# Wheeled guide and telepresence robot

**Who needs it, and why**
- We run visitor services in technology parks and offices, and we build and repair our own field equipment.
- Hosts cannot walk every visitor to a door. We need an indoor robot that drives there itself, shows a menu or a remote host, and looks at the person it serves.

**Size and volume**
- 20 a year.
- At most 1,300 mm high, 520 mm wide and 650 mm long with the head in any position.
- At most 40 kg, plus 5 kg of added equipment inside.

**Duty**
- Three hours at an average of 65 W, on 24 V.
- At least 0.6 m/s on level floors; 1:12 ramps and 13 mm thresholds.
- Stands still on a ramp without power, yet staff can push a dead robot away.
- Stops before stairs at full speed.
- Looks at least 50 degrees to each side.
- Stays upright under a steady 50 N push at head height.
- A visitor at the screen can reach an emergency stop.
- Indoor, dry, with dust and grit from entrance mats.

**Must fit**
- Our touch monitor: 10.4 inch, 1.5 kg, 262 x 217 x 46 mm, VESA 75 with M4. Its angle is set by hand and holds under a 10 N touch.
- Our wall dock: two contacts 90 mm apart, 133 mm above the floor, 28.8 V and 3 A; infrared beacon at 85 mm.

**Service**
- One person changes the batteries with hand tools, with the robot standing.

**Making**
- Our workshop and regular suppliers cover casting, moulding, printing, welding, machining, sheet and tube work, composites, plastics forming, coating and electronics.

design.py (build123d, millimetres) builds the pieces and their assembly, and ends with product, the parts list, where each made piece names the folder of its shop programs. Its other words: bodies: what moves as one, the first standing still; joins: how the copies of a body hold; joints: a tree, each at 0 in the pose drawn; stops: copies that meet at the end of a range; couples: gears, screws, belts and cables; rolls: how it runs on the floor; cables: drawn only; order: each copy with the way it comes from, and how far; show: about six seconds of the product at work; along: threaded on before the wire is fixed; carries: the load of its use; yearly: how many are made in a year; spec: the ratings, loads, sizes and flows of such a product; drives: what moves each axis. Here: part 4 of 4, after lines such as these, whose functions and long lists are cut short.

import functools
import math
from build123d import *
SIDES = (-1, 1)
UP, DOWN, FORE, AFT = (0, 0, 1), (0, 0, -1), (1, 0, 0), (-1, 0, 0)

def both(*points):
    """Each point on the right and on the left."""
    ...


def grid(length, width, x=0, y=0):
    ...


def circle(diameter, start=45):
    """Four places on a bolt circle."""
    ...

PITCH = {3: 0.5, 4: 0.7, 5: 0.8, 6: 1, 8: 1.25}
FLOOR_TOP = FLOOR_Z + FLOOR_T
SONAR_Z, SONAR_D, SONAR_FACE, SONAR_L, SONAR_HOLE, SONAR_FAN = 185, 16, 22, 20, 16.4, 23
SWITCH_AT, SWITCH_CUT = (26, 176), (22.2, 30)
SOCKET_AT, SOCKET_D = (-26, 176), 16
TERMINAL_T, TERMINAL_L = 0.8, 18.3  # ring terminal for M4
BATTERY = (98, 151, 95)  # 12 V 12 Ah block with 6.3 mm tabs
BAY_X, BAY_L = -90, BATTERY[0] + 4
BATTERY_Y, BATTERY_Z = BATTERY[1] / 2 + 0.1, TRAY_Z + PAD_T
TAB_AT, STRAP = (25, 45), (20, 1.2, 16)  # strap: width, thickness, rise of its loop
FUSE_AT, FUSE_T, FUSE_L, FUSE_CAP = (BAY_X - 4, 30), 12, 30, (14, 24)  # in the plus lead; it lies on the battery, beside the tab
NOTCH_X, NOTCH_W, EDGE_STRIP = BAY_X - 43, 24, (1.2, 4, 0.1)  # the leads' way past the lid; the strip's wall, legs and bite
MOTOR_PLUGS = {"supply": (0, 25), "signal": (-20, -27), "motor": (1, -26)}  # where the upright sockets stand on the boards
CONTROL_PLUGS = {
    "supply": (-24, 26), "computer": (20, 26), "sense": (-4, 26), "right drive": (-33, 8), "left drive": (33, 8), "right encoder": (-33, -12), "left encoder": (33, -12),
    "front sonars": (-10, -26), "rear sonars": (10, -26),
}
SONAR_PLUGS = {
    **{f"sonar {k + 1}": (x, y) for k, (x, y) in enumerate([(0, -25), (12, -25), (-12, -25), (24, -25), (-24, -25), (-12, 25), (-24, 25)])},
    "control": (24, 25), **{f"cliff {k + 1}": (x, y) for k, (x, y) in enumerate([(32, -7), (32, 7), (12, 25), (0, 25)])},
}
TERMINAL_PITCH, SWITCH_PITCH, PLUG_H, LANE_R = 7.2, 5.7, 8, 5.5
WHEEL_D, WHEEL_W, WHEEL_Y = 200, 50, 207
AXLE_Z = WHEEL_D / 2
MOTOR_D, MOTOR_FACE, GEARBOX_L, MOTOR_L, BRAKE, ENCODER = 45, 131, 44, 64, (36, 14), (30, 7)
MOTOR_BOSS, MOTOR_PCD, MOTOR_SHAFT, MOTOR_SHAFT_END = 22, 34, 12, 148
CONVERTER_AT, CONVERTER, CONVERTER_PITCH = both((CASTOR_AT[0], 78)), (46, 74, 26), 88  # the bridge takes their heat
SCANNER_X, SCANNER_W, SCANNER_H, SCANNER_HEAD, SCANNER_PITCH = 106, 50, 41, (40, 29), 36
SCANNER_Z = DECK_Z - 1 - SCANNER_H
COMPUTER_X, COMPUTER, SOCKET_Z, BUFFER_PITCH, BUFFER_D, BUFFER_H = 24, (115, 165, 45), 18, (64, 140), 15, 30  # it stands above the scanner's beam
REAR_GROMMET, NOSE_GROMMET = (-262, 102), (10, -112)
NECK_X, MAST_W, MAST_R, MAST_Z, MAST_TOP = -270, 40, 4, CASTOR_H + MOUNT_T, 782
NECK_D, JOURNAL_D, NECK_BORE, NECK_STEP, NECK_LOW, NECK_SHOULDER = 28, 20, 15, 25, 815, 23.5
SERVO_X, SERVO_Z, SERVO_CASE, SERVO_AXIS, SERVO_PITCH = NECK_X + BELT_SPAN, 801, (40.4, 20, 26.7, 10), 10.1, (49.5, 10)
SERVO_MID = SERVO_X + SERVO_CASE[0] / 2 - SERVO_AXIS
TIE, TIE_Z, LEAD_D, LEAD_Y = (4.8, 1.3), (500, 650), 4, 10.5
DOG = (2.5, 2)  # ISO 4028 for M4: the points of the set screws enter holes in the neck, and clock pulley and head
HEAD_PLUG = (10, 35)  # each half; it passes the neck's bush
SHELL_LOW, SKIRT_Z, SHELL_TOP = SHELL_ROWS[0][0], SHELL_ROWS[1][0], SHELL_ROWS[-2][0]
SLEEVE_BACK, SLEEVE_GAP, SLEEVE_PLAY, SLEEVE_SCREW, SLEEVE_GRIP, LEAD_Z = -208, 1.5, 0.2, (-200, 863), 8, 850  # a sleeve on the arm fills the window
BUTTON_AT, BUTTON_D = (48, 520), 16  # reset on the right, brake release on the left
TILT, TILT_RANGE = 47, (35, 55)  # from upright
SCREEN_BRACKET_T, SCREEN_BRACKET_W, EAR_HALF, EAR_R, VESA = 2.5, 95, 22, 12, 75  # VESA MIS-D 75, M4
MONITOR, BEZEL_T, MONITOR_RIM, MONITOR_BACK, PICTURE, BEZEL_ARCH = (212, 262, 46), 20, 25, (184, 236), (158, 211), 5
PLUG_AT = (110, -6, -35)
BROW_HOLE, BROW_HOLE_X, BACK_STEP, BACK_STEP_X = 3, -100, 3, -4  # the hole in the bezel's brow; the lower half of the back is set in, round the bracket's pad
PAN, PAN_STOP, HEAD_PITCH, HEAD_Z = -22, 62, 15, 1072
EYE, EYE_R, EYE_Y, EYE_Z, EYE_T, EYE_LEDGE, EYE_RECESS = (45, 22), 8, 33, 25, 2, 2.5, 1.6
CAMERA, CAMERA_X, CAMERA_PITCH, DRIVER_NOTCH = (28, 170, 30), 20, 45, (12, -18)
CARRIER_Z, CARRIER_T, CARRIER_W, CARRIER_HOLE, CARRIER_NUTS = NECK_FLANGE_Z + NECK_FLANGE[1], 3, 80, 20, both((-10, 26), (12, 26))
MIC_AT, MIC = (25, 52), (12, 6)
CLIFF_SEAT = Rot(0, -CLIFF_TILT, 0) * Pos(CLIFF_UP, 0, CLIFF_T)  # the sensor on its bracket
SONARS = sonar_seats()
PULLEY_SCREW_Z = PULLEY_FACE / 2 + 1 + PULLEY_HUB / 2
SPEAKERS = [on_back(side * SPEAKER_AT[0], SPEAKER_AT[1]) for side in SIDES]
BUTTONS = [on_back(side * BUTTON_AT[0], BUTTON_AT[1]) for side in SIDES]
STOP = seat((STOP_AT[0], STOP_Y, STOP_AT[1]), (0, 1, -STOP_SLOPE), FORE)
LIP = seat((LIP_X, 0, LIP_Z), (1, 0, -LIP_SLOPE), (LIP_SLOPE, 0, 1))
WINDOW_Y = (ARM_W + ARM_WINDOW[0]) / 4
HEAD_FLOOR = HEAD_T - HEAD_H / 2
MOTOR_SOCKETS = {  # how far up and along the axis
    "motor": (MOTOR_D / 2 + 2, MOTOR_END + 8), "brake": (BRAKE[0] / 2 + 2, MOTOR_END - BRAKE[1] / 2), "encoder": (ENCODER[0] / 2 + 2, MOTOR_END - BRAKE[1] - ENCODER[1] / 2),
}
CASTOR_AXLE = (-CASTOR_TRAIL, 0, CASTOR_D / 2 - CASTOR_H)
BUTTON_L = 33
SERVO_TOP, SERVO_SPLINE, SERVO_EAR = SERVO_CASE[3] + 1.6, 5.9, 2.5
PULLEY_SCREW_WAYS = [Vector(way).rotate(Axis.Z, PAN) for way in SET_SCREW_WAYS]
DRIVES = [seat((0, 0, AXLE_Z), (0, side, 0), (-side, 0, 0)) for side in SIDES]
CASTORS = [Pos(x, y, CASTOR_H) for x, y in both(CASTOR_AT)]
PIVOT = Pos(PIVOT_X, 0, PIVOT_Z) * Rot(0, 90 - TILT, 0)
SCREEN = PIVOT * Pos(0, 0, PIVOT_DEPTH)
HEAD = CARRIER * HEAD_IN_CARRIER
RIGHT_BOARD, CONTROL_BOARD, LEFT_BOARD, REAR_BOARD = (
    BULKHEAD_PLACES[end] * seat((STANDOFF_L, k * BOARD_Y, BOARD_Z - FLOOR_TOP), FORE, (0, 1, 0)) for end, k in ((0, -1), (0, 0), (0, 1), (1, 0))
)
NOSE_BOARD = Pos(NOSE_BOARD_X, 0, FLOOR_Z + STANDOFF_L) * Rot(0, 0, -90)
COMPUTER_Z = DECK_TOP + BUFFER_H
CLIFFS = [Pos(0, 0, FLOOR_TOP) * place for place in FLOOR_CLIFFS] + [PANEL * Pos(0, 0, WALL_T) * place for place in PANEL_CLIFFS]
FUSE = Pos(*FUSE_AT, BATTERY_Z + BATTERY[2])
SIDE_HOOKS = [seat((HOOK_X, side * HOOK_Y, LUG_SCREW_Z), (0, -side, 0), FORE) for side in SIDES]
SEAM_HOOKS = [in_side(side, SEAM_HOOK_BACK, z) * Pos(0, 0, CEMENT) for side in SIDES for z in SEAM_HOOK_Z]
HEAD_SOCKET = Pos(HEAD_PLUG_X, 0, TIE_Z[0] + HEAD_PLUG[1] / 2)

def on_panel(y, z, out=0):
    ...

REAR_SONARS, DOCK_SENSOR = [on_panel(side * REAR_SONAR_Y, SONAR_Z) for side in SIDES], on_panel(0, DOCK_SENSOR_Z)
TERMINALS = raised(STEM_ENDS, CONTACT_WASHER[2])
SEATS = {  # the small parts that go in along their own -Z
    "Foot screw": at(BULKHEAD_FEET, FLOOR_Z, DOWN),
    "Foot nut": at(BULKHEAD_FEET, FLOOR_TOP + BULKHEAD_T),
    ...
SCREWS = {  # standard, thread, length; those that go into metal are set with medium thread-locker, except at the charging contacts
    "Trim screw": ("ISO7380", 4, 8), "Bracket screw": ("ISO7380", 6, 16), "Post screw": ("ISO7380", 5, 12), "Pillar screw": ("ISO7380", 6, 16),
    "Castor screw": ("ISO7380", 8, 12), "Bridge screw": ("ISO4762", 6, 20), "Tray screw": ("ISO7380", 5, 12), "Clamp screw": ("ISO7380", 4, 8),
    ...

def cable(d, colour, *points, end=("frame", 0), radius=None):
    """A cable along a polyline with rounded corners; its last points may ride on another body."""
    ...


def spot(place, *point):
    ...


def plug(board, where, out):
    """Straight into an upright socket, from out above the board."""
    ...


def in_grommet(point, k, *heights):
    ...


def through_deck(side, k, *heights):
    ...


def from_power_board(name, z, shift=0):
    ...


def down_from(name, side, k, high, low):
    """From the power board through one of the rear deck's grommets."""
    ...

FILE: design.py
def under_the_tray(y, z, end):
    """Down in front of the castors from height z, under batteries and motors, and up beside the sonar board to the height of end."""
    low, out = FLOOR_TOP + 5, y + math.copysign(26, y)
    return [(-188, y, z), (-188, y, low), (-14, y, low), (8, out, low), (36, out, low), (36, out, end[0].Z), *end]


def from_computer(y, out):
    return [(COMPUTER_X + COMPUTER[0] / 2 + reach, y, COMPUTER_Z + SOCKET_Z) for reach in (-2, out)]


def over_the_bay(y):
    """From the computer, high enough for the batteries to come out underneath."""
    socket, corner = from_computer(y, 22)
    return [socket, corner, (corner[0], y, 312), (20, y / 2, 350), (-150, y / 2, 360)]


def from_battery(x, side, z):
    return [(BAY_X + x * TAB_AT[0], side * (BATTERY_Y - TAB_AT[1]), height) for height in (BATTERY_Z + BATTERY[2] + 5, z)]


def past_the_lid(side, low, high):
    """Up through the lid's notch, and back over the deck into the batteries' plug."""
    shift = side * TERMINAL_PITCH / 2
    return [*((NOTCH_X, shift, z) for z in (low, high)), *from_power_board("battery", high, -shift)[::-1]]


def from_fuse(side):
    return [spot(FUSE, 0, side * (FUSE_L / 2 + out), FUSE_T / 2) for out in (0, 15)]


def from_back(place, depth, out):
    return [spot(place, 0, 0, -depth - reach) for reach in (0, out)]


def from_motor(k, name, up):
    top, along = MOTOR_SOCKETS[name]
    return [spot(DRIVES[k - 1], 0, height, MOTOR_FACE + along) for height in (top, up)]


def from_cliff_sensor(k, out):
    return [spot(CLIFFS[k] * CLIFF_SEAT, 0, 0, 13 + reach) for reach in (0, out)]


def from_converter(k, shift, out):
    return [(CONVERTER_AT[k][0] + CONVERTER[0] / 2 + reach, CONVERTER_AT[k][1] + shift, MAST_Z + 14) for reach in (0, out)]


def to_nose_board(start, name, z):
    """Up or down from where it leaves its sensor, across under the scanner, and into its socket."""
    return [*start, (start[-1].X, start[-1].Y, z), *plug(NOSE_BOARD, SONAR_PLUGS[name], z - NOSE_BOARD.position.Z)]


def to_rear_board(name, out):
    return plug(REAR_BOARD, SONAR_PLUGS[name], out)


def side_cables(k, hand, side):
    board, shift = (RIGHT_BOARD, LEFT_BOARD)[k - 1], 3 * (k - 1)
    terminal = [spot(TERMINALS[k - 1], reach, 0, 2) for reach in (TERMINAL_L, TERMINAL_L + 12)]
    return [
        cable(5, "black", *down_from(f"{hand} motor", side, 0, 268 + 2 * shift, 176), *under_the_tray(side * 42, 176, plug(board, MOTOR_PLUGS["supply"], 36))),
        cable(5, "black", *plug(board, MOTOR_PLUGS["motor"], 30)[::-1], (2, side * 62, 160), *from_motor(k, "motor", 60)[::-1]),
        cable(2.5, "black", *down_from(f"{hand} brake", side, 1, 282 + shift, 184), *under_the_tray(side * 34, 184, from_motor(k, "brake", 38)[::-1])),
        cable(3, "grey", *plug(board, MOTOR_PLUGS["signal"], 42)[::-1], *plug(CONTROL_BOARD, CONTROL_PLUGS[f"{hand} drive"], 42)),
        cable(3, "grey", *from_motor(k, "encoder", 52), *plug(CONTROL_BOARD, CONTROL_PLUGS[f"{hand} encoder"], 24)),
        cable(2.5, "grey", *to_nose_board(from_cliff_sensor(k - 1, 14), f"cliff {k}", 104 + shift)),
        cable(2.5, "grey", *to_nose_board(from_cliff_sensor(k + 1, 14), f"cliff {k + 2}", 110 + shift)),
        cable(2.5, "black", *to_nose_board(from_back(SONARS[2 * k - 2], SONAR_L, 16), f"sonar {k + 5}", 118 + shift)),
        cable(2.5, "black", *to_nose_board(from_back(SONARS[k + 2], SONAR_L, 16), f"sonar {k + 3}", 126 + shift)),
        cable(2.5, "black", *from_back(SONARS[k + 4], SONAR_L, 22), *to_rear_board(f"sonar {k + 3}", 44 + shift)),
        cable(2.5, "black", *from_back(SONARS[k + 6], SONAR_L, 22), (-240, side * 70, 195), *to_rear_board(f"sonar {k + 1}", 52 + shift)),
        cable(2.5, "black", *from_back(REAR_SONARS[k - 1], SONAR_L, 50), *to_rear_board(f"sonar {k + 5}", 60 + shift)),
        cable(2.5, "grey", *(spot(CLIFFS[k + 3] * CLIFF_SEAT, 0, side * 10, up) for up in (13, 20)), (-304, side * 62, 152), (-236, side * 40, 152), *to_rear_board(f"cliff {k}", 68 + shift)),
        cable(3, "black", *over_the_bay(side * 20), (-200, side * 56, 400), *from_back(SPEAKERS[k - 1], 32, 23)[::-1]),
        cable(2.5, ("black", "red")[k - 1], *terminal, (-300, terminal[1].Y, 164), *(spot(SOCKET, 3 * side, 3, z) for z in (-38, -16))),
        cable(4, "yellow", *from_power_board(("reset", "release")[k - 1], 400 + 20 * k), (-215, side * 42, 515), *from_back(SEATS["Push button"][k - 1], BUTTON_L, 25)[::-1]),
        cable(4, "black", *down_from(("5 V", "12 V")[k - 1], side, 2, 290 + shift, 160), (-205, side * 96, 160), *from_converter(k - 1, side * 18, 20)[::-1]),
    ]


HANDS = ((1, "right", -1), (2, "left", 1))
SWITCH, SOCKET = on_panel(*SWITCH_AT), on_panel(*SOCKET_AT)


def up_the_mast(d, y):
    """On its front face, under the two ties."""
    return [(NECK_X + (MAST_W + d) / 2, y, z) for z in (TIE_Z[0] - 30, TIE_Z[1] + 18)]


def up_the_neck(shift):
    """From the head's plug, past the servo, and through the neck."""
    plug_end = [spot(HEAD_SOCKET, 0, 0, HEAD_PLUG[1] + out) for out in (0, 20)]
    return [Vector(point) + (shift, 0, 0) for point in (*plug_end, (-236, -6, 640), (-236, -36, 760), (-238, -34, 806), (-240, -4, 806), (NECK_X, 0, 804), (NECK_X, 0, CARRIER_Z + 22))]


def through_the_sleeve(side):
    """Up beside the servo, and straight along the notch."""
    return [(SLEEVE_BACK - 17, side * WINDOW_Y, LEAD_Z - 50), *((x, side * WINDOW_Y, LEAD_Z) for x in (SLEEVE_BACK - 17, SLEEVE_BACK - 1, SLEEVE_BACK + 48))]


def from_12_volts(shift, k, z):
    return [*from_converter(1, shift, 24), (-201, CONVERTER_AT[1][1] + shift, 190), *through_deck(1, k, 190, z)]


#   24 V battery, 20 A: two 12 V 12 Ah blocks in series, insulated 6.3 receptacles > in-line fuse 20 A beside the plus tab > XT60 plug on the power board; 2.5 mm2 singles
#   main switch, 20 A: from the power board and back, Mega-Fit plug (23 A, 1.5 to 4 mm2); 2.5 mm2 singles
#   cut-off on the power board: under 22 V it drops both converters and the relays, and lets them on again from 24 V; the brakes can still be released
#   24 V drives, 2 x 8 A peak: power board, through two 30 A relays in series and a 10 A fuse for each side > motor boards; 2 x 1.5 mm2, MSTB 2,5 plugs (12 A, to 2.5 mm2)
#   stop button, 4 cores: one contact drops the first relay, which stays off until the reset button is pressed; the other drops the second relay and the brakes' supply
#   24 V brakes, 2 x 0.2 A: power board, opened by the control board while the relays are in, or by the release button from the battery side of the main switch; 2 cores each
#   5 V servo, 2 A: a regulator on the power board, fed by the drives' rail > pan servo, 3 cores
#   28.8 V charge, 3 A: dock contacts and panel socket > diode and 5 A fuse on the power board, whose copper leads to the batteries' plug; 2 x 0.75 mm2, VH plug (0.33 to 1.25 mm2)
#   12 V, 6 A: converter, fused 5 A on the power board, 2 x 0.75 mm2, VH plug > computer and monitor
#   5 V, 5 A: converter, fused 3 A on the power board, 2 x 0.75 mm2, VH plug > control board > sonar boards and encoders
#   wheel motors: a full bridge on each motor board, 2 x 1.5 mm2, MSTB 2,5 plug; a PWM line for each leg, enable and motor current to the control board, 5 cores
#   encoders: timers of the control board, 4 cores each
#   five sonars and four cliff sensors in front, six sonars, two cliff sensors and the dock sensor behind: 3 cores each to that end's sonar board, and a serial lead to the control board
#   sense lead, 7 cores: the control board reads the battery, both relays and the stop button, pulses the servo and opens the brakes
#   control board, laser scanner: USB of the computer; monitor: video and touch lead; speakers: its audio sockets
#   head: the camera's USB lead and the microphone's two wires end in one 8-pole plug, which passes the neck and meets its socket on the mast, behind the hatch
CABLES = [
    cable(3.6, "red", *from_battery(1, -1, 194), *from_battery(1, 1, 194)[::-1]),
    cable(3.6, "red", *from_battery(-1, 1, 196), (BAY_X - TAB_AT[0], from_fuse(1)[1].Y, 196), *from_fuse(1)[::-1]),
    cable(3.6, "red", *from_fuse(-1), *past_the_lid(1, from_fuse(-1)[0].Z, 272)),
    cable(3.6, "black", *from_battery(-1, -1, 192), *past_the_lid(-1, 194, 264)),
    cable(3.6, "red", *from_power_board("switch", 310, SWITCH_PITCH / 2), *through_deck(1, 3, 310, 170), *(spot(SWITCH, 0, -6, z) for z in (-46, -28))),
    cable(3.6, "red", *from_power_board("switch", 302, -SWITCH_PITCH / 2), *through_deck(1, 4, 302, 182), *(spot(SWITCH, 0, 6, z) for z in (-44, -28))),
    cable(4, "black", *down_from("charge", -1, 3, 276, 180), *(spot(SOCKET, 0, -3, z) for z in (-42, -16))),
    *side_cables(*HANDS[0]), *side_cables(*HANDS[1]),
    cable(3.5, "black", *from_converter(0, 18, 18), (-204, -40, MAST_Z + 14), *under_the_tray(-26, MAST_Z + 14, plug(CONTROL_BOARD, CONTROL_PLUGS["supply"], 46))),
    cable(3.5, "grey", *down_from("sense", -1, 4, 260, 192), *under_the_tray(-18, 192, plug(CONTROL_BOARD, CONTROL_PLUGS["sense"], 50))),
    cable(3, "grey", *to_rear_board("control", 24)[::-1], (-180, 26, 170), *under_the_tray(26, 130, plug(CONTROL_BOARD, CONTROL_PLUGS["rear sonars"], 54))),
    cable(3, "grey", *plug(NOSE_BOARD, SONAR_PLUGS["control"], 74)[::-1], *plug(CONTROL_BOARD, CONTROL_PLUGS["front sonars"], 58)),
    cable(2.5, "black", *to_nose_board(from_back(SONARS[1], SONAR_L, 14), "sonar 1", 132)),
    cable(2.5, "black", *from_back(DOCK_SENSOR, SONAR_L, 122), *to_rear_board("sonar 1", 44)),
    cable(3.5, "black", *from_computer(-60, 16), (96, -112, 261), *in_grommet(NOSE_GROMMET, 1, 266, 190), *plug(CONTROL_BOARD, CONTROL_PLUGS["computer"], 39)),
    cable(3.5, "black", *from_computer(-40, 28), (108, -100, 272), *in_grommet(NOSE_GROMMET, 4, 276, 192), *((SCANNER_X - SCANNER_W / 2 - reach, 0, SCANNER_Z + 24) for reach in (40, 0))),
    cable(4, "black", *from_12_volts(-8, 6, 360), *over_the_bay(60)[::-1]),
    cable(4, "yellow", *from_power_board("stop", 400), (-228, 40, 560), *(spot(STOP, 0, y, -33) for y in (60, 14))),
    cable(2.5, "black", *from_power_board("servo", 330), *up_the_mast(2.5, -LEAD_Y - 3.5), (SERVO_MID, -28, 740), *((SERVO_MID, -SERVO_CASE[1] / 2 - out, SERVO_Z - 22) for out in (18, 0))),
    cable(4, "black", *over_the_bay(0), *(spot(HEAD_SOCKET, 0, 0, -HEAD_PLUG[1] - out) for out in (60, 0))),
    cable(4, "black", *up_the_neck(0), *(spot(HEAD, x, y, z) for x, y, z in ((-4, -30, -8), (-4, -60, EYE_Z), (CAMERA_X, -60, EYE_Z))), end=("head", 4)),
    *(cable(
        1.2, "grey", *up_the_neck(2.7 * side), spot(HEAD, 0, 48 + side, -14), *(spot(HEAD, MIC_AT[0], MIC_AT[1] + 2 * side, z) for z in (-20, HEAD_FLOOR + MIC[1])), end=("head", 4), radius=16,
    ) for side in SIDES),
    cable(
        LEAD_D, "white", *over_the_bay(40), *up_the_mast(LEAD_D, -LEAD_Y), *through_the_sleeve(-1),
        (-160, -52, 828), (-140, -58, 790), (-96, -56, 779), *(spot(SCREEN, 80, -34, BACK_STEP - MONITOR[2] - out) for out in (31, 0)), end=("screen", 2), radius=30,
    ),
    cable(
        LEAD_D, "black", *from_12_volts(-18, 5, 320), (-235, 30, 400), *up_the_mast(LEAD_D, LEAD_Y), *through_the_sleeve(1),
        (-140, 45, 815), (-75, 58, 800), *(spot(SCREEN, PLUG_AT[0], y, PLUG_AT[2]) for y in (58, PLUG_AT[1] + 17)), end=("screen", 2),
    ),
]


# The product

def named(name, *numbers):
    """Copies by their numbers; without numbers, all that have a seat."""
    return [f"{name}-{k}" for k in numbers or range(1, len(SEATS[name]) + 1)]


def one(*names, k=1):
    return [f"{name}-{k}" for name in names]


def put(names, way=None, travel=40):
    return {"put": names, "from": [round(v, 6) for v in Vector(way).normalized()], "travel": travel} if way else {"put": names}


def fit(name, *numbers, travel=None, sense=1):
    """The steps that bring small parts in along their own axes, one step for each direction."""
    ways = {}
    for k in numbers or range(1, len(SEATS[name]) + 1):
        ways.setdefault(tuple(round(sense * v, 6) + 0 for v in SEATS[name][k - 1].z_axis.direction), []).append(f"{name}-{k}")
    return [put(names, way, travel or (SCREWS[name][2] + 2 if name in SCREWS else 12)) for way, names in ways.items()]


def singly(name, *numbers, travel=None):
    return [step for k in numbers or range(1, len(SEATS[name]) + 1) for step in fit(name, k, travel=travel)]


def aside(name, steps_, way, travel):
    return [{"group": name, "steps": steps_}, put([f"@{name}"], way, travel)]


def span(first, count):
    return range(first, first + count)


def made(name, material, finish, threads=()):
    entry = {"folder": name.lower().replace(" ", "_"), "material": material, "finish": finish}
    return {name: entry | ({"threads": list(threads)} if threads else {})}


def unit(name, material, finish, grams, threads=(), **more):
    return {"bought": name, "material": material, "finish": finish, "grams": grams} | ({"threads": list(threads)} if threads else {}) | more


def thread(m, start, way, length, male=False, pitch=None):
    return {"male": male, "d": m, "pitch": pitch or PITCH[m], "from": list(start), "to": list(Vector(start) + Vector(way) * length)}


SHEET, BAR, STEEL, RED, WHITE, BLACK = "aluminium 5052-H32", "aluminium 6061-T6", "mild steel S235", "#a3101c paint", "#e9ecee paint", "black paint"
GEARMOTOR = "planetary gear motor 45 mm, 24 V, 60 W, 3000 rpm, 40:1, 12 mm keyed shaft, spring-applied 24 V brake of 0.12 N m, 500-line encoder"
WHEEL = "wheel 200 x 50, foam-filled ribbed tyre on a split steel rim, 4 holes on 60"
CASTOR = "apparatus castor with swivel plate, 75 mm polyurethane wheel, 30 mm trail"
SERVO = "digital servo with steel gears, 40 x 20, 5 V, 270 deg, 2 N m"
STOP_BUTTON = "latching mushroom emergency stop switch for a 22.3 hole, 24 V 6 A, two normally closed contacts"
TOUCH_MONITOR = "touch monitor 10.4 inch, 12 V 12 W, VESA 75"
RANGE_SENSOR = "ultrasonic range sensor M16, 5 V, with ring nut"
DOCK_RECEIVER = "infrared receiver M16 for a docking beacon, 5 V, with ring nut"
PUSH_BUTTON = "flat stainless push switch M16, one normally open contact, 24 V 2 A, with ring nut"
HEAD_CONNECTOR = "circular in-line connector M8, 8 poles, 30 V 1.5 A"
BRIGHT_SCREWS = ("Hub screw", "Wall screw", "Deck screw", "Lid screw", "Collar screw", "Wheel bolt")
CHARGE_SOCKET = "circular panel socket 16 mm, 2 poles, 7 A"

PIECES = {
    **made("Floor plate", SHEET, "aluminium"),
    **made("Edge trim", "acetal (POM)", "#d9d9d9 plastic"),
    **made("Base wall", SHEET, RED),
    **made("Left wall", SHEET, RED),
    **made("Right wall", SHEET, RED),
    **made("Top frame", SHEET, RED),
    **made("Deck", SHEET, BLACK),
    **made("Nose deck", SHEET, BLACK),
    **made("Battery lid", SHEET, BLACK),
    **made("Equipment shelf", SHEET, "aluminium"),
    **made("Rear post", BAR, "aluminium"),
    **made("Rear panel", SHEET, RED),
    **made("Contact block", "acetal (POM)", "black plastic"),
    **made("Charging contact", "brass C360", "nickel"),
    **made("Bulkhead", SHEET, "aluminium"),
    **made("Battery tray", SHEET, "aluminium"),
    **made("Tray pad", "foam", "black foam"),
    **made("End pad", "foam", "black foam"),
    **made("Cliff bracket", SHEET, "aluminium"),
    **made("Battery clamp", SHEET, "aluminium"),
    **made("Clamp pad", "foam", "black foam"),
    **made("Motor board", "FR4", "green"),
    **made("Sonar board", "FR4", "green"),
    **made("Control board", "FR4", "green"),
    **made("Power board", "FR4", "green"),
    **made("Drive bracket", BAR, "aluminium"),
    **made("Cartridge", BAR, "aluminium"),
    **made("Motor plate", BAR, "aluminium"),
    **made("Coupling hub", "steel C45", "blackened steel"),
    **made("Coupling disc", "acetal (POM)", "white plastic"),
    **made("Stub axle", "steel C45", "blackened steel"),
    **made("Inner spacer", "stainless steel 303", "stainless steel"),
    **made("Outer spacer", BAR, "aluminium"),
    **made("Hub spacer", "stainless steel 303", "stainless steel"),
    **made("Wheel hub", BAR, "aluminium"),
    **made("Hub cap", BAR, "aluminium"),
    **made("Nose skid", "acetal (POM)", "black plastic"),
    **made("Castor bridge", SHEET, "aluminium"),
    **made("Castor pillar", BAR, "aluminium"),
    **made("Scanner bracket", SHEET, "aluminium"),
    **made("Shell post", BAR, "aluminium"),
    **made("Mast", "aluminium 6063-T6", "aluminium"),
    **made("Mast gusset", STEEL, "zinc steel"),
    **made("Cheek", STEEL, "zinc steel"),
    **made("Neck housing", BAR, "aluminium"),
    **made("Neck", BAR, "polished aluminium"),
    **made("Neck spacer", BAR, "aluminium"),
    **made("Servo bracket", STEEL, "zinc steel"),
    **made("Shell", "ABS", WHITE),
    **made("Left side", "ABS", WHITE),
    **made("Right side", "ABS", WHITE),
    **made("Side hook", "ABS", "white plastic"),
    **made("Seam hook", "ABS", "white plastic"),
    **made("Seam pad", "foam", "black foam"),
    **made("Shell lug", SHEET, "aluminium"),
    **made("Shell bracket", SHEET, "aluminium"),
    **made("Mast bracket", SHEET, "aluminium"),
    **made("Collar", BAR, "polished aluminium"),
    **made("Felt ring", "felt", "dark grey felt"),
    **made("Hatch", SHEET, WHITE),
    **made("Screen arm", BAR, WHITE),
    **made("Arm sleeve", "ABS", "white plastic"),
    **made("Friction washer", "acetal (POM)", "white plastic"),
    **made("Screen bracket", STEEL, BLACK),
    **made("Neck flange", BAR, "aluminium"),
    **made("Camera carrier", SHEET, "aluminium"),
    **made("Head back", "PETG", WHITE),
    **made("Head face", "PETG", WHITE),
    **made("Eye window", "acrylic", "#101214 plastic"),  # smoked: it passes half the light, and looks black over the camera's black face
    "Gearbox": unit(GEARMOTOR, "steel", "steel", 460, [thread(4, (x, y, 0), DOWN, 9) for x, y in circle(MOTOR_PCD)]),
    "Motor": unit(GEARMOTOR, "steel", "black paint", 520),
    "Motor brake": unit(GEARMOTOR, "steel", "black paint", 110),
    "Gearbox shaft": unit(GEARMOTOR, "steel C45", "steel", 35),
    "Rim": unit(WHEEL, "mild steel", "#c4161c paint", 380),
    "Tyre": unit(WHEEL, "rubber", "black rubber", 750),
    "Castor plate": unit(CASTOR, "zinc steel", "zinc steel", 153),
    "Castor fork": unit(CASTOR, "zinc steel", "zinc steel", 194),
    "Castor wheel": unit(CASTOR, "polyurethane on nylon", "grey plastic", 87),
    "Battery": unit("sealed lead battery 12 V 12 Ah, 151 x 98 x 95", "ABS and lead", "dark grey plastic", 3900),
    "Battery strap": unit("lifting strap for a battery, 20 mm webbing", "polyester webbing", "black fabric", 9, flexible=True),
    "Main switch": unit("snap-in rocker switch 22 x 30, 24 V 20 A", "PA6", "black plastic", 14),
    "Fuse holder": unit("in-line holder with a 20 A mini blade fuse, 32 V, on 2.5 mm2 leads", "PVC", "black plastic", 12),
    "Charge socket": unit(CHARGE_SOCKET, "zinc", "nickel", 12, [thread(SOCKET_D, (0, 0, 0), DOWN, 11, True, 1)]),
    "Charge socket nut": unit(CHARGE_SOCKET, "brass", "nickel", 4, [thread(SOCKET_D, (0, 0, 0), DOWN, 4, False, 1)]),
    "Sonar": unit(RANGE_SENSOR, "PBT", "#2a2a2c plastic", 14, [thread(SONAR_D, (0, 0, 0), DOWN, SONAR_L, True, 1)]),
    "Sonar nut": unit(RANGE_SENSOR, "PBT", "black plastic", 1, [thread(SONAR_D, (0, 0, 0), DOWN, 4, False, 1)]),
    "Dock sensor": unit(DOCK_RECEIVER, "PC", "#2a2a2c plastic", 8, [thread(SONAR_D, (0, 0, 0), DOWN, SONAR_L, True, 1)]),
    "Dock sensor nut": unit(DOCK_RECEIVER, "PBT", "black plastic", 1, [thread(SONAR_D, (0, 0, 0), DOWN, 4, False, 1)]),
    "Push button": unit(PUSH_BUTTON, "stainless steel 304", "stainless steel", 16, [thread(BUTTON_D, (0, 0, 0), DOWN, 15, True, 1)]),
    "Push button nut": unit(PUSH_BUTTON, "brass", "nickel", 3, [thread(BUTTON_D, (0, 0, 0), DOWN, 4, False, 1)]),
    "Head socket": unit(HEAD_CONNECTOR, "TPU", "black plastic", 6),
    "Head plug": unit(HEAD_CONNECTOR, "TPU", "black plastic", 6),
    "Ring terminal": unit("insulated ring terminal M4, 0.5 to 1.5 mm2", "copper", "tin", 0.7),
    "Cliff sensor": unit("infrared distance sensor 4 to 30 cm, 5 V", "ABS", "black plastic", 4),
    "Laser scanner": unit("laser scanner 240 deg, 5.6 m, 5 V 2.5 W, USB", "PC", "black plastic", 160, [thread(3, (x, y, 0), UP, 7) for x, y in both((0, SCANNER_PITCH / 2))]),
    "Computer": unit("fanless box computer 12 V 25 W with Wi-Fi and audio amplifier", "aluminium", "dark grey paint", 1300, [thread(4, (x, y, 0), UP, 12) for x, y in grid(*BUFFER_PITCH)]),
    "Computer mount": unit("anti-vibration bobbin 15 x 30, M4 male and female", "rubber and steel", "black rubber", 12, [thread(4, (0, 0, 0), UP, 6), thread(4, (0, 0, BUFFER_H), UP, 10, True)]),
    "Converter 12 V": unit("DC converter 24 V to 12 V, 6 A", "aluminium", "aluminium", 200),
    "Converter 5 V": unit("DC converter 24 V to 5 V, 5 A", "aluminium", "aluminium", 180),
    "Servo": unit(SERVO, "PA6", "black plastic", 58),
    "Servo output": unit(SERVO, "brass", "brass", 1, [thread(3, (0, 0, SERVO_TOP + 3.8), DOWN, 5.3)]),
    "Servo pulley": unit("timing pulley HTD 3M, 16 teeth, 9 mm belt, bore for a 25-tooth servo spline", "aluminium", "aluminium", 7),
    "Neck pulley": unit("timing pulley HTD 3M, 32 teeth, 9 mm belt, bore 20", "aluminium", "aluminium", 21, [thread(4, Vector(0, 0, PULLEY_SCREW_Z) + Vector(way) * JOURNAL_D / 2, way, 6) for way in PULLEY_SCREW_WAYS]),
    "Belt": unit("timing belt round-tooth 3 mm, 9 wide, endless, 180 long, 60 teeth", "rubber", "black rubber", 4, flexible=True),
    "Speaker": unit("2 inch loudspeaker in a square frame, 8 ohm, 5 W", "zinc steel", "black paint", 106),
    "Stop button body": unit(STOP_BUTTON, "PA6", "yellow plastic", 14, [thread(22, (0, 0, 0), DOWN, 13, True, 1.5)]),
    "Stop button head": unit(STOP_BUTTON, "PA6", "red plastic", 14),
    "Stop button nut": unit(STOP_BUTTON, "PA6", "grey plastic", 4, [thread(22, (0, 0, 0), DOWN, 6, False, 1.5)]),
    "Stop button contacts": unit(STOP_BUTTON, "PA6", "grey plastic", 28),
    "Monitor bezel": unit(TOUCH_MONITOR, "ABS", "#9496a0 plastic", 200),
    "Monitor glass": unit(TOUCH_MONITOR, "glass", "#cfc6c8 plastic", 550),
    "Monitor case": unit(TOUCH_MONITOR, "ABS", "black plastic", 750, [thread(4, (x, y, -MONITOR[2]), UP, 8) for x, y in grid(VESA, VESA)]),
    "Monitor plug": unit("angled supply plug 12 V 3 A", "PVC", "black plastic", 15),
    "Depth camera": unit("depth and colour camera, USB, 5 V 2.5 W", "ABS", "black plastic", 170, [thread(3, (0, side * CAMERA_PITCH / 2, 0), FORE, 7) for side in SIDES]),
    "Microphone": unit("electret microphone capsule 9.7 x 4.5 in a rubber holder", "rubber", "black rubber", 2),
    "Axle bearing inner ring": {"bought": "BEARING 6002"},
    "Axle bearing outer ring": {"bought": "BEARING 6002"},
    "Neck bearing inner ring": {"bought": "BEARING 6804"},
    "Neck bearing outer ring": {"bought": "BEARING 6804"},
    "Cartridge circlip": unit("retaining ring DIN 472 for a 32 bore", "spring steel", "blackened spring steel", 2.3, flexible=True),
    "Neck circlip": unit("retaining ring DIN 471 for a 20 shaft", "spring steel", "blackened spring steel", 1.3, flexible=True),
    "Motor key": unit("parallel key DIN6885 A 4 x 4 x 10, steel C45", "steel C45", "bright steel", 1.2),
    "Axle key": unit("parallel key DIN6885 A 5 x 5 x 12, steel C45", "steel C45", "bright steel", 2.1),
    "Slot nut": unit("sliding block M5 with a sprung ball, for 8 mm profile slots", "mild steel", "zinc steel", 14.3, [thread(5, (0, 0, 1.2), DOWN, 7.6)]),
    "Grommet": unit("push-in rubber grommet, 19 bore, for a 25 hole in 3 mm sheet", "rubber", "black rubber", 3, flexible=True),
    "Edge strip": unit("push-on rubber edge strip for 3 mm sheet, 55 long", "rubber", "black rubber", 1),
    "Cable bush": unit("rubber cable bush for a 15 bore, 12 inside", "rubber", "black rubber", 1.4),
    "Cable tie": unit("nylon cable tie, 4.8 wide and 250 long", "PA66", "black plastic", 1.4),
    "Lip washer": unit("rubber washer 4 x 12 x 2", "rubber", "black rubber", 0.3),
    "Cone washer": unit("disc spring DIN 2093 A, 14 x 7.2 x 0.8", "spring steel", "blackened spring steel", 0.7),
    **{name: unit(f"set screw with a dog point, ISO 4028, M4 by {length}", "steel", "blackened steel", 0.06 * length, [thread(4, (0, 0, 0), DOWN, length - DOG[1], True)]) for name, length in (("Pulley set screw", 8), ("Flange set screw", 10))},
    "Contact washer": unit("penny washer M4, 16 x 1.2, nickel-plated brass", "brass", "nickel", 1.9),
    "Wave washer": unit("wave spring washer 10 x 16 x 0.2, for 10 mm shaft, 30 N", "spring steel", "bright steel", 0.2, flexible=True),
    "Spring washer": unit("spring lock washer M4, DIN 127 B, 4.1 x 7.6 x 0.9", "zinc steel", "zinc steel", 0.2),
    **{name: {"bought": f"{standard} M{m}x{length}"} for name, (standard, m, length) in SCREWS.items()},
    **{name: {"bought": size} for name, size in {
        "Wheel bolt": "ISO4017 M6x12", "Dowel": "ISO2338 5x10", "Seat pin": "ISO2338 4x8", "Stop pin": "ISO2338 4x8", "Servo washer": "ISO7089 M3", "Shell washer": "ISO7089 M4",
        "Lug washer": "ISO7089 M5", "Frame nut": "CLINCH M5", "Lid nut": "CLINCH M5", "Shelf nut": "CLINCH M5", "Pivot nut": "ISO7040 M6", "Standoff": "STANDOFF M3x10", "Deck nut": "CLINCH M5", "Foot nut": "CLINCH M5",
        "Clamp nut": "CLINCH M4", "Block nut": "ISO10511 M4", "Scanner nut": "CLINCH M3", "Carrier nut": "CLINCH M3", "Hatch insert": "INSERT M4x4", "Tray standoff": "STANDOFF M5x16",
        "Head insert": "INSERT M3x6", "Speaker stud": "STUD M3x8", "Speaker nut": "ISO4032 M3", "Shell nut": "CLINCH M4",
    }.items()},
}
PIECES |= {name: PIECES[name] | {"finish": "stainless steel"} for name in BRIGHT_SCREWS}
HEAD_WAY, SCREEN_WAY, STOP_WAY = HEAD.x_axis.direction, SCREEN.z_axis.direction, STOP.z_axis.direction


def bearing(name, k):
    return one(f"{name} bearing inner ring", f"{name} bearing outer ring", k=k)


def wheel_body(k):
    return [
        *one("Gearbox shaft", "Motor key", "Coupling hub", "Coupling disc", "Stub axle", "Inner spacer", "Hub spacer", "Axle key", "Wheel hub", "Hub cap", "Hub screw", "Rim", "Tyre", k=k),
        *named("Axle bearing inner ring", 2 * k - 1, 2 * k), *named("Wheel bolt", *span(4 * k - 3, 4)),
    ]


def drive_steps(k, hand, side):
    out, inward, key_way = (0, side, 0), (0, -side, 0), (-side, 0, 0)
    motor = [
        put(one("Gearbox", "Motor", "Motor brake", "Gearbox shaft", k=k)), put(one("Motor plate", k=k), out), *fit("Gearbox screw", *span(4 * k - 3, 4)),
        put(one("Motor key", k=k), key_way, 8), put(one("Coupling hub", k=k), out), put(one("Coupling disc", k=k), out),
    ]
    return aside(f"{hand} drive", [
        put(one("Cartridge", k=k)), put(bearing("Axle", 2 * k - 1), out), put(one("Outer spacer", k=k), out), put(one("Inner spacer", k=k), out),
        put(bearing("Axle", 2 * k), out), put(one("Cartridge circlip", k=k), out), put(one("Stub axle", k=k), inward, 90),
        *aside(f"{hand} motor", motor, inward, 40), *singly("Motor plate screw", *span(4 * k - 3, 4)),
    ], out, 190) + fit("Cartridge screw", *span(4 * k - 3, 4))


def wheel_steps(k, hand, side):
    out = (0, side, 0)
    return [
        put(one("Hub spacer", k=k), out), put(one("Axle key", k=k), (-side, 0, 0), 8), put(one("Wheel hub", k=k), out), put(one("Hub cap", k=k), out),
        *fit("Hub screw", k), put(one("Rim", "Tyre", k=k), out, 60), *fit("Wheel bolt", *span(4 * k - 3, 4), travel=20),
    ]


def castor_steps(k):
    return [put(one("Castor plate", "Castor fork", "Castor wheel", k=k), DOWN), *singly("Castor screw", *span(4 * k - 3, 4))]


def bulkhead_steps(k, boards, standoffs, way):
    return aside(f"bulkhead {k}", [
        put(one("Bulkhead", k=k)), *fit("Standoff", *standoffs, sense=-1), *fit("Deck nut", 2 * k - 1, 2 * k, travel=4), *fit("Lid nut", 2 * k - 1, 2 * k, travel=4),
        *fit("Foot nut", *span(4 * k - 3, 4), travel=4), put(boards, way), *fit("Board screw", *standoffs),
    ], UP, 40)


def cliff_steps(k):
    place = CLIFFS[k - 1]
    return aside(f"cliff sensor {k}", [
        put(one("Cliff bracket", k=k)), put(one("Cliff sensor", k=k), (place * CLIFF_SEAT).z_axis.direction, 15), *fit("Cliff screw", 2 * k - 1, 2 * k),
    ], place.z_axis.direction, 30)


def from_inside(name, places, first=1, travel=20):
    return [put(named(name, k), -place.z_axis.direction, travel) for k, place in enumerate(places, first)]


def angle_steps(name, k, nut, way):
    return aside(f"{name.lower()} {k}", [put(one(name, k=k)), *fit("Shell nut", nut, travel=4)], way, 20)


def hook_steps(name, k, pad, place):
    return aside(f"{name.lower()} {k}", [put(one(name, k=k)), *fit("Seam pad", pad)], place.z_axis.direction, 20)


def side_steps(k, hand, side):
    stop = [put(one("Stop button body", "Stop button head"), STOP_WAY, 55), put(one("Stop button nut"), -STOP_WAY, 55), put(one("Stop button contacts"), -STOP_WAY)]
    return aside(f"{hand} side", [
        put(one(f"{hand.title()} side")), *fit("Hatch insert", k, k + 2), *hook_steps("Side hook", k, k, SIDE_HOOKS[k - 1]),
        *(step for i in span(4 * k - 3, 4) for step in hook_steps("Seam hook", i, i + 2, SEAM_HOOKS[i - 1])), *(stop if hand == "left" else []),
    ], AFT, 440) + fit("Shell washer", k, k + 2) + fit("Shell screw", k, k + 2)


ORDER = [
    put(one("Floor plate")), *fit("Tray standoff", sense=-1, travel=20), *fit("Standoff", *span(17, 4), sense=-1), put(one("Sonar board", k=2), UP), *fit("Board screw", *span(17, 4)),
    *bulkhead_steps(1, named("Motor board", 1, 2) + one("Control board"), span(1, 12), FORE), *bulkhead_steps(2, one("Sonar board"), span(13, 4), AFT), *fit("Foot screw"),
    put(one("Battery tray"), UP, 150), *fit("Tray screw"), put(one("Tray pad"), UP, 150), *fit("End pad"),

    *(step for k, hand, _ in HANDS for step in aside(f"{hand} bracket", [put(one("Drive bracket", k=k)), put(named("Dowel", k, k + 2), DOWN, 12)], UP, 40)),
    *fit("Bracket screw"), put(named("Rear post", 1, 2), UP), *fit("Post screw", 1, 2), put(named("Castor pillar", 1, 2, 3, 4), UP), *fit("Pillar screw"),
    put(one("Edge trim"), DOWN), *fit("Trim screw"), put(one("Nose skid"), DOWN), *fit("Skid screw"),
    *(step for k in span(1, 4) for step in cliff_steps(k)), *fit("Cliff bracket screw"),
    *aside("castors", [
        put(one("Castor bridge")), put(one("Mast"), UP), put(one("Mast screw"), DOWN), *castor_steps(1), *castor_steps(2), put(one("Converter 5 V", "Converter 12 V"), UP), *fit("Converter screw"),
    ], UP, 220), *fit("Bridge screw"),
    *drive_steps(*HANDS[0]), *drive_steps(*HANDS[1]),
    put(one("Base wall", "Left wall", "Right wall"), UP, 160), *fit("Wall screw"), *fit("Sonar", *span(1, 9), travel=25), *from_inside("Sonar nut", SONARS),
    *aside("rear panel", [
        put(one("Rear panel")), put(one("Contact block"), AFT), put(one("Contact block", k=2), FORE), *fit("Block screw"), *fit("Block nut"), put(named("Charging contact", 1, 2), AFT),
        *fit("Wave washer"), *fit("Contact washer"), *fit("Ring terminal"), *fit("Spring washer"), *fit("Contact screw"),
        put(one("Main switch", "Charge socket", "Dock sensor") + named("Sonar", 10, 11), AFT), put(one("Charge socket nut", "Dock sensor nut") + named("Sonar nut", 10, 11), FORE),
        *cliff_steps(5), *cliff_steps(6), *fit("Cliff screw", *span(13, 4)),
    ], AFT, 50), *fit("Panel screw"),
    *aside("top frame", [put(one("Top frame")), *fit("Frame nut")], UP, 600), *fit("Frame screw"),
    {"group": "deck", "steps": [
        put(one("Deck")), *fit("Deck nut", *span(5, 6)), *fit("Standoff", *span(21, 6), sense=-1), *fit("Grommet", 1, 2), put(one("Power board"), UP), *fit("Board screw", *span(21, 6)),
    ]}, {"put": ["@deck"], "path": [[0, 0, 20], [120, 0, 0]]},
    *aside("nose deck", [
        put(one("Nose deck")), *fit("Grommet", 3), put(named("Shell post", 1, 2), UP), *fit("Post screw", 3, 4),
        *aside("scanner", [put(one("Scanner bracket")), *fit("Scanner nut"), put(one("Laser scanner"), UP, 50), *fit("Scanner screw", 1, 2)], DOWN, 40), *fit("Scanner screw", 3, 4),
        *aside("computer", [put(one("Computer")), put(named("Computer mount", 1, 2, 3, 4), DOWN)], UP, 40), *fit("Buffer screw"),
    ], UP, 60), *fit("Deck screw", *span(1, 8)),
    put(named("Slot nut", 1, 2), UP, 560), put(named("Slot nut", 3, 4), UP, 520), put(named("Mast gusset", 1, 2), UP, 20), *fit("Deck screw", *span(9, 4)), *fit("Slot screw", *span(1, 4)),
    *wheel_steps(*HANDS[0]), *wheel_steps(*HANDS[1]),
    put(named("Slot nut", 11, 12), UP, 120), put(named("Slot nut", 5, 6, 9), UP, 80), put(named("Slot nut", 7, 8, 10), UP),
    *(step for k, _, side in HANDS for step in angle_steps("Shell lug", k, k, UP) + angle_steps("Shell bracket", k, k + 2, UP) + angle_steps("Mast bracket", k, k + 4, (0, side, 0))),
    *fit("Lug washer"), *fit("Lug screw"), *fit("Deck screw", 13, 14), *fit("Slot screw", 11, 12),
    *aside("servo bracket", [put(one("Servo bracket")), *fit("Seat pin", 3), put(one("Lip washer"), LIP.z_axis.direction, 10)], FORE, 40), *fit("Slot screw", 9, 10),
    *aside("neck housing", [
        put(one("Neck housing")),
        *aside("neck", [
            put(one("Neck")), *fit("Stop pin"), put(bearing("Neck", 1), DOWN, 160), put(one("Neck spacer"), DOWN, 160), put(bearing("Neck", 2), DOWN, 110), put(one("Neck circlip"), DOWN, 100),
        ], UP, 160),
        put(one("Neck pulley"), DOWN), *fit("Pulley set screw"),
        *(step for k, hand, side in HANDS for step in aside(f"{hand} cheek", [put(one("Cheek", k=k)), *fit("Seat pin", k)], (0, side, 0), 40)), *fit("Cheek screw"),
    ], AFT, 70), *fit("Slot screw", *span(5, 4)),
    *aside("servo", [put(one("Servo", "Servo output")), put(one("Servo pulley"), UP), put(one("Servo pulley screw"), UP)], UP, 40),
    {"put": one("Belt"), "in_place": "wound"},  # the endless belt is slipped over both pulleys while the servo is loose
    *fit("Servo washer"), *fit("Servo screw"),
    put(one("Collar"), UP, 90), *fit("Collar screw"), put(one("Felt ring"), UP, 70), put(one("Cable bush"), UP, 20),
    *aside("head", [
        put(one("Camera carrier")), *fit("Carrier nut"), put(one("Neck flange"), DOWN), *fit("Carrier screw"), put(one("Depth camera"), HEAD_WAY), *fit("Camera screw"),
        *aside("head back", [put(one("Head back")), put(one("Microphone"), HEAD.z_axis.direction, 12)], -HEAD_WAY, 120), *fit("Head screw", *span(1, 4)),
        *aside("head face", [put(one("Head face")), *fit("Head insert"), put(named("Eye window", 1, 2), -HEAD_WAY, 120)], HEAD_WAY, 120), *fit("Head screw", *span(5, 4)),
    ], UP, 50), *fit("Flange set screw", travel=60),  # its plug goes down the neck first; the mast is still bare
    put(one("Head socket", "Head plug"), FORE, 20), {"put": named("Cable tie", 1, 2), "in_place": "tied"},
    put(one("Screen arm"), FORE, 90), *fit("Arm screw"), put(one("Arm sleeve"), FORE, 90), *fit("Sleeve screw"), *fit("Friction washer"),
    put(one("Shell"), FORE, 440), *fit("Lap screw"), *fit("Shell washer", 5), *fit("Shell screw", 5), *fit("Seam pad", *span(11, 8)),
    *aside("monitor", [put(one("Monitor case", "Monitor bezel", "Monitor glass")), put(one("Screen bracket"), -SCREEN_WAY), *fit("Monitor screw")], SCREEN_WAY, 70),
    *aside("pivot bolt", [put(one("Pivot bolt")), put(one("Cone washer"), (0, 1, 0), 60)], (0, -1, 0), 60), put(one("Cone washer", k=2), (0, 1, 0), 15), put(one("Pivot nut"), (0, 1, 0), 15),
    *fit("Tilt stop screw"), put(one("Monitor plug"), SCREEN.x_axis.direction, 25),
    # From here on, backward, is how the batteries are changed, with the robot on its wheels
    *(step for k, hand, side in HANDS for step in (
        {"group": f"{hand} battery", "steps": [put(one("Battery", k=k)), {"put": one("Battery strap", k=k), "in_place": "tied"}]},
        {"put": [f"@{hand} battery"], "path": [[0, 0, 145], [0, side * 200, 0]]},
    )),
    put(one("Fuse holder"), UP, 60),  # with the batteries' leads, which go on the tabs and into the power board while the bay is open
    {"group": "lid", "steps": [
        put(one("Battery lid")), put(one("Edge strip"), AFT, 30),
        *(step for k, hand, _ in HANDS for step in aside(f"{hand} clamp", [put(one("Battery clamp", k=k)), *fit("Clamp nut", 2 * k - 1, 2 * k), put(one("Clamp pad", k=k), DOWN)], DOWN, 20)),
        *fit("Clamp screw"), *fit("Shelf nut", travel=4), put(one("Equipment shelf"), UP), *fit("Shelf screw"),
    ]}, {"put": ["@lid"], "path": [[0, 0, 90], [0, -360, 0]]}, *fit("Lid screw", 3, 4),
    *({"put": named("Lid screw", k), "path": [[0, 0, 20], [0, side * 200, 0]]} for k, _, side in HANDS),  # in from the side, under the front cover
    *side_steps(*HANDS[0]), *side_steps(*HANDS[1]),
    *aside("hatch", [
        put(one("Hatch")), *fit("Speaker stud", sense=-1), *from_inside("Speaker", SPEAKERS, travel=40), *fit("Speaker nut"), *fit("Push button", travel=40), *from_inside("Push button nut", BUTTONS, travel=40),
    ], AFT, 70), *fit("Hatch screw"),
]


def joined(names, to, how):
    return [[name, to, how] for name in names]


def hinge(name, on, moves, point, axis, **more):
    return {"name": name, "type": "hinge", "on": on, "moves": moves, "at": list(point), "axis": list(axis)} | more


product = {
    "name": "Wheeled guide and telepresence robot",
    "yearly": 20,
    "pieces": PIECES,
    "bodies": {
        "frame": one("Floor plate"),
        **{f"{hand} wheel": wheel_body(k) for k, hand, _ in HANDS},
        **{f"{hand} {part}": one(piece, k=k) for k, hand, _ in HANDS for part, piece in (("fork", "Castor fork"), ("castor wheel", "Castor wheel"))},
        "screen": [*one("Screen bracket", "Monitor bezel", "Monitor glass", "Monitor case", "Monitor plug", "Pivot bolt", "Pivot nut"), *named("Cone washer", 1, 2), *named("Monitor screw")],
        "head": [
            *one("Neck", "Stop pin", "Neck circlip", "Neck pulley", "Neck flange", "Camera carrier", "Cable bush", "Depth camera", "Head back", "Head face", "Microphone"),
            *named("Neck bearing inner ring", 1, 2), *named("Eye window", 1, 2),
            *(copy for name in ("Pulley set screw", "Flange set screw", "Carrier screw", "Camera screw", "Carrier nut", "Head insert", "Head screw") for copy in named(name)),
        ],
        "servo output": one("Servo output", "Servo pulley", "Servo pulley screw"),
        "stop button": one("Stop button head"),
    },
    "joins": [
        *(join for k, hand, _ in HANDS for join in (
            *joined(named("Deck nut", 2 * k - 1, 2 * k) + named("Lid nut", 2 * k - 1, 2 * k) + named("Foot nut", *span(4 * k - 3, 4)), f"Bulkhead-{k}", "press"),
            *joined(named("Battery strap", k), f"Battery-{k}", "tie"),
            *joined(named("Seat pin", k), f"Cheek-{k}", "press"),
            *([f"Shell nut-{k + 2 * i}", f"{name}-{k}", "press"] for i, name in enumerate(("Shell lug", "Shell bracket", "Mast bracket"))),
            *joined(named("Side hook", k) + named("Seam hook", *span(4 * k - 3, 4)), f"{hand.title()} side-1", "glue"),  # solvent cement, ABS to ABS
            *joined(named("Hatch insert", k, k + 2), f"{hand.title()} side-1", "press"),  # knurled, and melted in
            *joined(named("Dowel", k, k + 2), f"Drive bracket-{k}", "press"),
            *joined(named("Clamp nut", 2 * k - 1, 2 * k), f"Battery clamp-{k}", "press"),
            *joined(named("Clamp pad", k), f"Battery clamp-{k}", "glue"),
            *joined(named("Cartridge circlip", k), f"Cartridge-{k}", "snap"),
            *joined(named("Axle bearing inner ring", 2 * k - 1, 2 * k), f"Stub axle-{k}", "press"),
        )),
        *joined(named("Standoff", *span(1, 12)), "Bulkhead-1", "press"),
        *joined(named("Standoff", *span(13, 4)), "Bulkhead-2", "press"),
        *joined(named("Standoff", *span(17, 4)) + named("Tray standoff"), "Floor plate-1", "press"),
        *joined(named("Standoff", *span(21, 6)) + named("Deck nut", *span(5, 6)), "Deck-1", "press"),
        *joined(named("Frame nut"), "Top frame-1", "press"),
        *([grommet, plate, "snap"] for grommet, plate in zip(named("Grommet"), one("Deck", "Deck", "Nose deck"))),
        *joined(one("Edge strip"), "Battery lid-1", "clamp"),
        *joined(named("Shelf nut"), "Battery lid-1", "press"),
        *([pad, on, "glue"] for pad, on in zip(named("Seam pad"), named("Side hook", 1, 2) + named("Seam hook", *span(1, 8)) + 8 * one("Shell"))),
        *joined(one("Tray pad") + named("End pad"), "Battery tray-1", "glue"),
        *joined(named("Cable tie", 1, 2), "Mast-1", "tie"),
        *joined(one("Cable tie"), "Head socket-1", "tie"),
        *joined(named("Seat pin", 3), "Servo bracket-1", "press"),
        *joined(one("Lip washer"), "Servo bracket-1", "glue"),
        *joined(named("Stop pin"), "Neck-1", "press"),
        *joined(named("Friction washer"), "Screen arm-1", "press"),
        *joined(one("Main switch"), "Rear panel-1", "snap"),
        *joined(named("Scanner nut"), "Scanner bracket-1", "press"),
        *joined(named("Neck bearing inner ring", 1, 2), "Neck-1", "press"),
        *joined(one("Neck circlip"), "Neck-1", "snap"),
        *joined(named("Speaker stud"), "Hatch-1", "press"),
        *joined(one("Felt ring"), "Collar-1", "glue"),
        *joined(one("Monitor plug"), "Monitor case-1", "press"),  # plugged in
        *joined(named("Carrier nut"), "Camera carrier-1", "press"),
        *joined(one("Cable bush"), "Neck-1", "press"),
        *joined(one("Microphone"), "Head back-1", "press"),
        *joined(named("Head insert"), "Head face-1", "press"),  # knurled, and melted in
        *joined(named("Eye window", 1, 2), "Head face-1", "glue"),
    ],
    "joints": [
        *(hinge(f"{hand} wheel", "frame", f"{hand} wheel", (0, side * WHEEL_Y, AXLE_Z), (0, 1, 0)) for _, hand, side in HANDS),
        *(joint for (_, hand, _), place in zip(HANDS, CASTORS) for joint in (
            hinge(f"{hand} swivel", "frame", f"{hand} fork", place.position, UP),
            hinge(f"{hand} castor wheel", f"{hand} fork", f"{hand} castor wheel", (place * Pos(CASTOR_AXLE)).position, (0, 1, 0)),
        )),
        hinge("screen tilt", "frame", "screen", PIVOT.position, (0, -1, 0), range=[limit - TILT for limit in TILT_RANGE], holds_by=["Friction washer-1", "Screen bracket-1"]),
        # The controller keeps 2 degrees off the stops; the servo's own lie 5 degrees beyond them
        hinge("head pan", "frame", "head", (NECK_X, 0, SHELL_TOP), UP, range=[side * PAN_STOP - PAN for side in SIDES]),
        hinge("pan servo", "frame", "servo output", (SERVO_X, 0, SERVO_Z), UP),
        {"name": "stop button", "type": "slide", "on": "frame", "moves": "stop button", "at": list(STOP.position), "axis": list(-STOP_WAY), "range": [0, 5]},
    ],
    "stops": [
        *({"joint": "head pan", "at": side * PAN_STOP - PAN, "between": ["Stop pin-1", "Collar-1"]} for side in SIDES),
        *({"joint": "screen tilt", "at": limit - TILT, "between": ["Screen bracket-1", "Tilt stop screw-1"]} for limit in TILT_RANGE),
    ],
    "couples": [{"follows": "pan servo", "drive": "head pan", "between": ["Servo pulley-1", "Neck pulley-1"], "belt": "Belt-1"}],
    "drives": [
        # 0.19 N m at the motor, 40:1 at 70%: 5.3 N m; the control board reads the motor's own current and holds it under 8 A, driving or braking
        *({"joint": f"{hand} wheel", "by": one("Gearbox", "Gearbox shaft", k=k), "rated": 4, "peak": 10, "speed": 432, "brake": True} for k, hand, _ in HANDS),
        # a third of the servo's stall torque, through 2:1
        {"joint": "head pan", "by": one("Servo", "Servo output"), "rated": 1, "peak": 2, "speed": 60, "brake": False},
    ],
    "rolls": {"along": FORE, "wheels": [[f"{hand} {joint}", f"{piece}-{k}"] for joint, piece in (("wheel", "Tyre"), ("castor wheel", "Castor wheel")) for k, hand, _ in HANDS]},
    "cables": CABLES,
    "order": ORDER,
    "show": [
        {"move": {"roll": 450, "head pan": -PAN}, "seconds": 2},
        {"move": {"head pan": 55 - PAN}, "seconds": 1},
        {"move": {"head pan": -55 - PAN, "screen tilt": -10}, "seconds": 1.5},
        {"move": {"head pan": 0, "screen tilt": 0, "roll": 800}, "seconds": 1.5},
    ],
    "carries": [{"on": ["Equipment shelf-1"], "newtons": 50}],
    "spec": {"grams": 35200, "volts": 24, "watts": 65, "run_hours": 3, "size": [None, 2 * WHEEL_Y + WHEEL_W, 1140], "mates": [["Screen bracket-1", "VESA 75"]]},
}
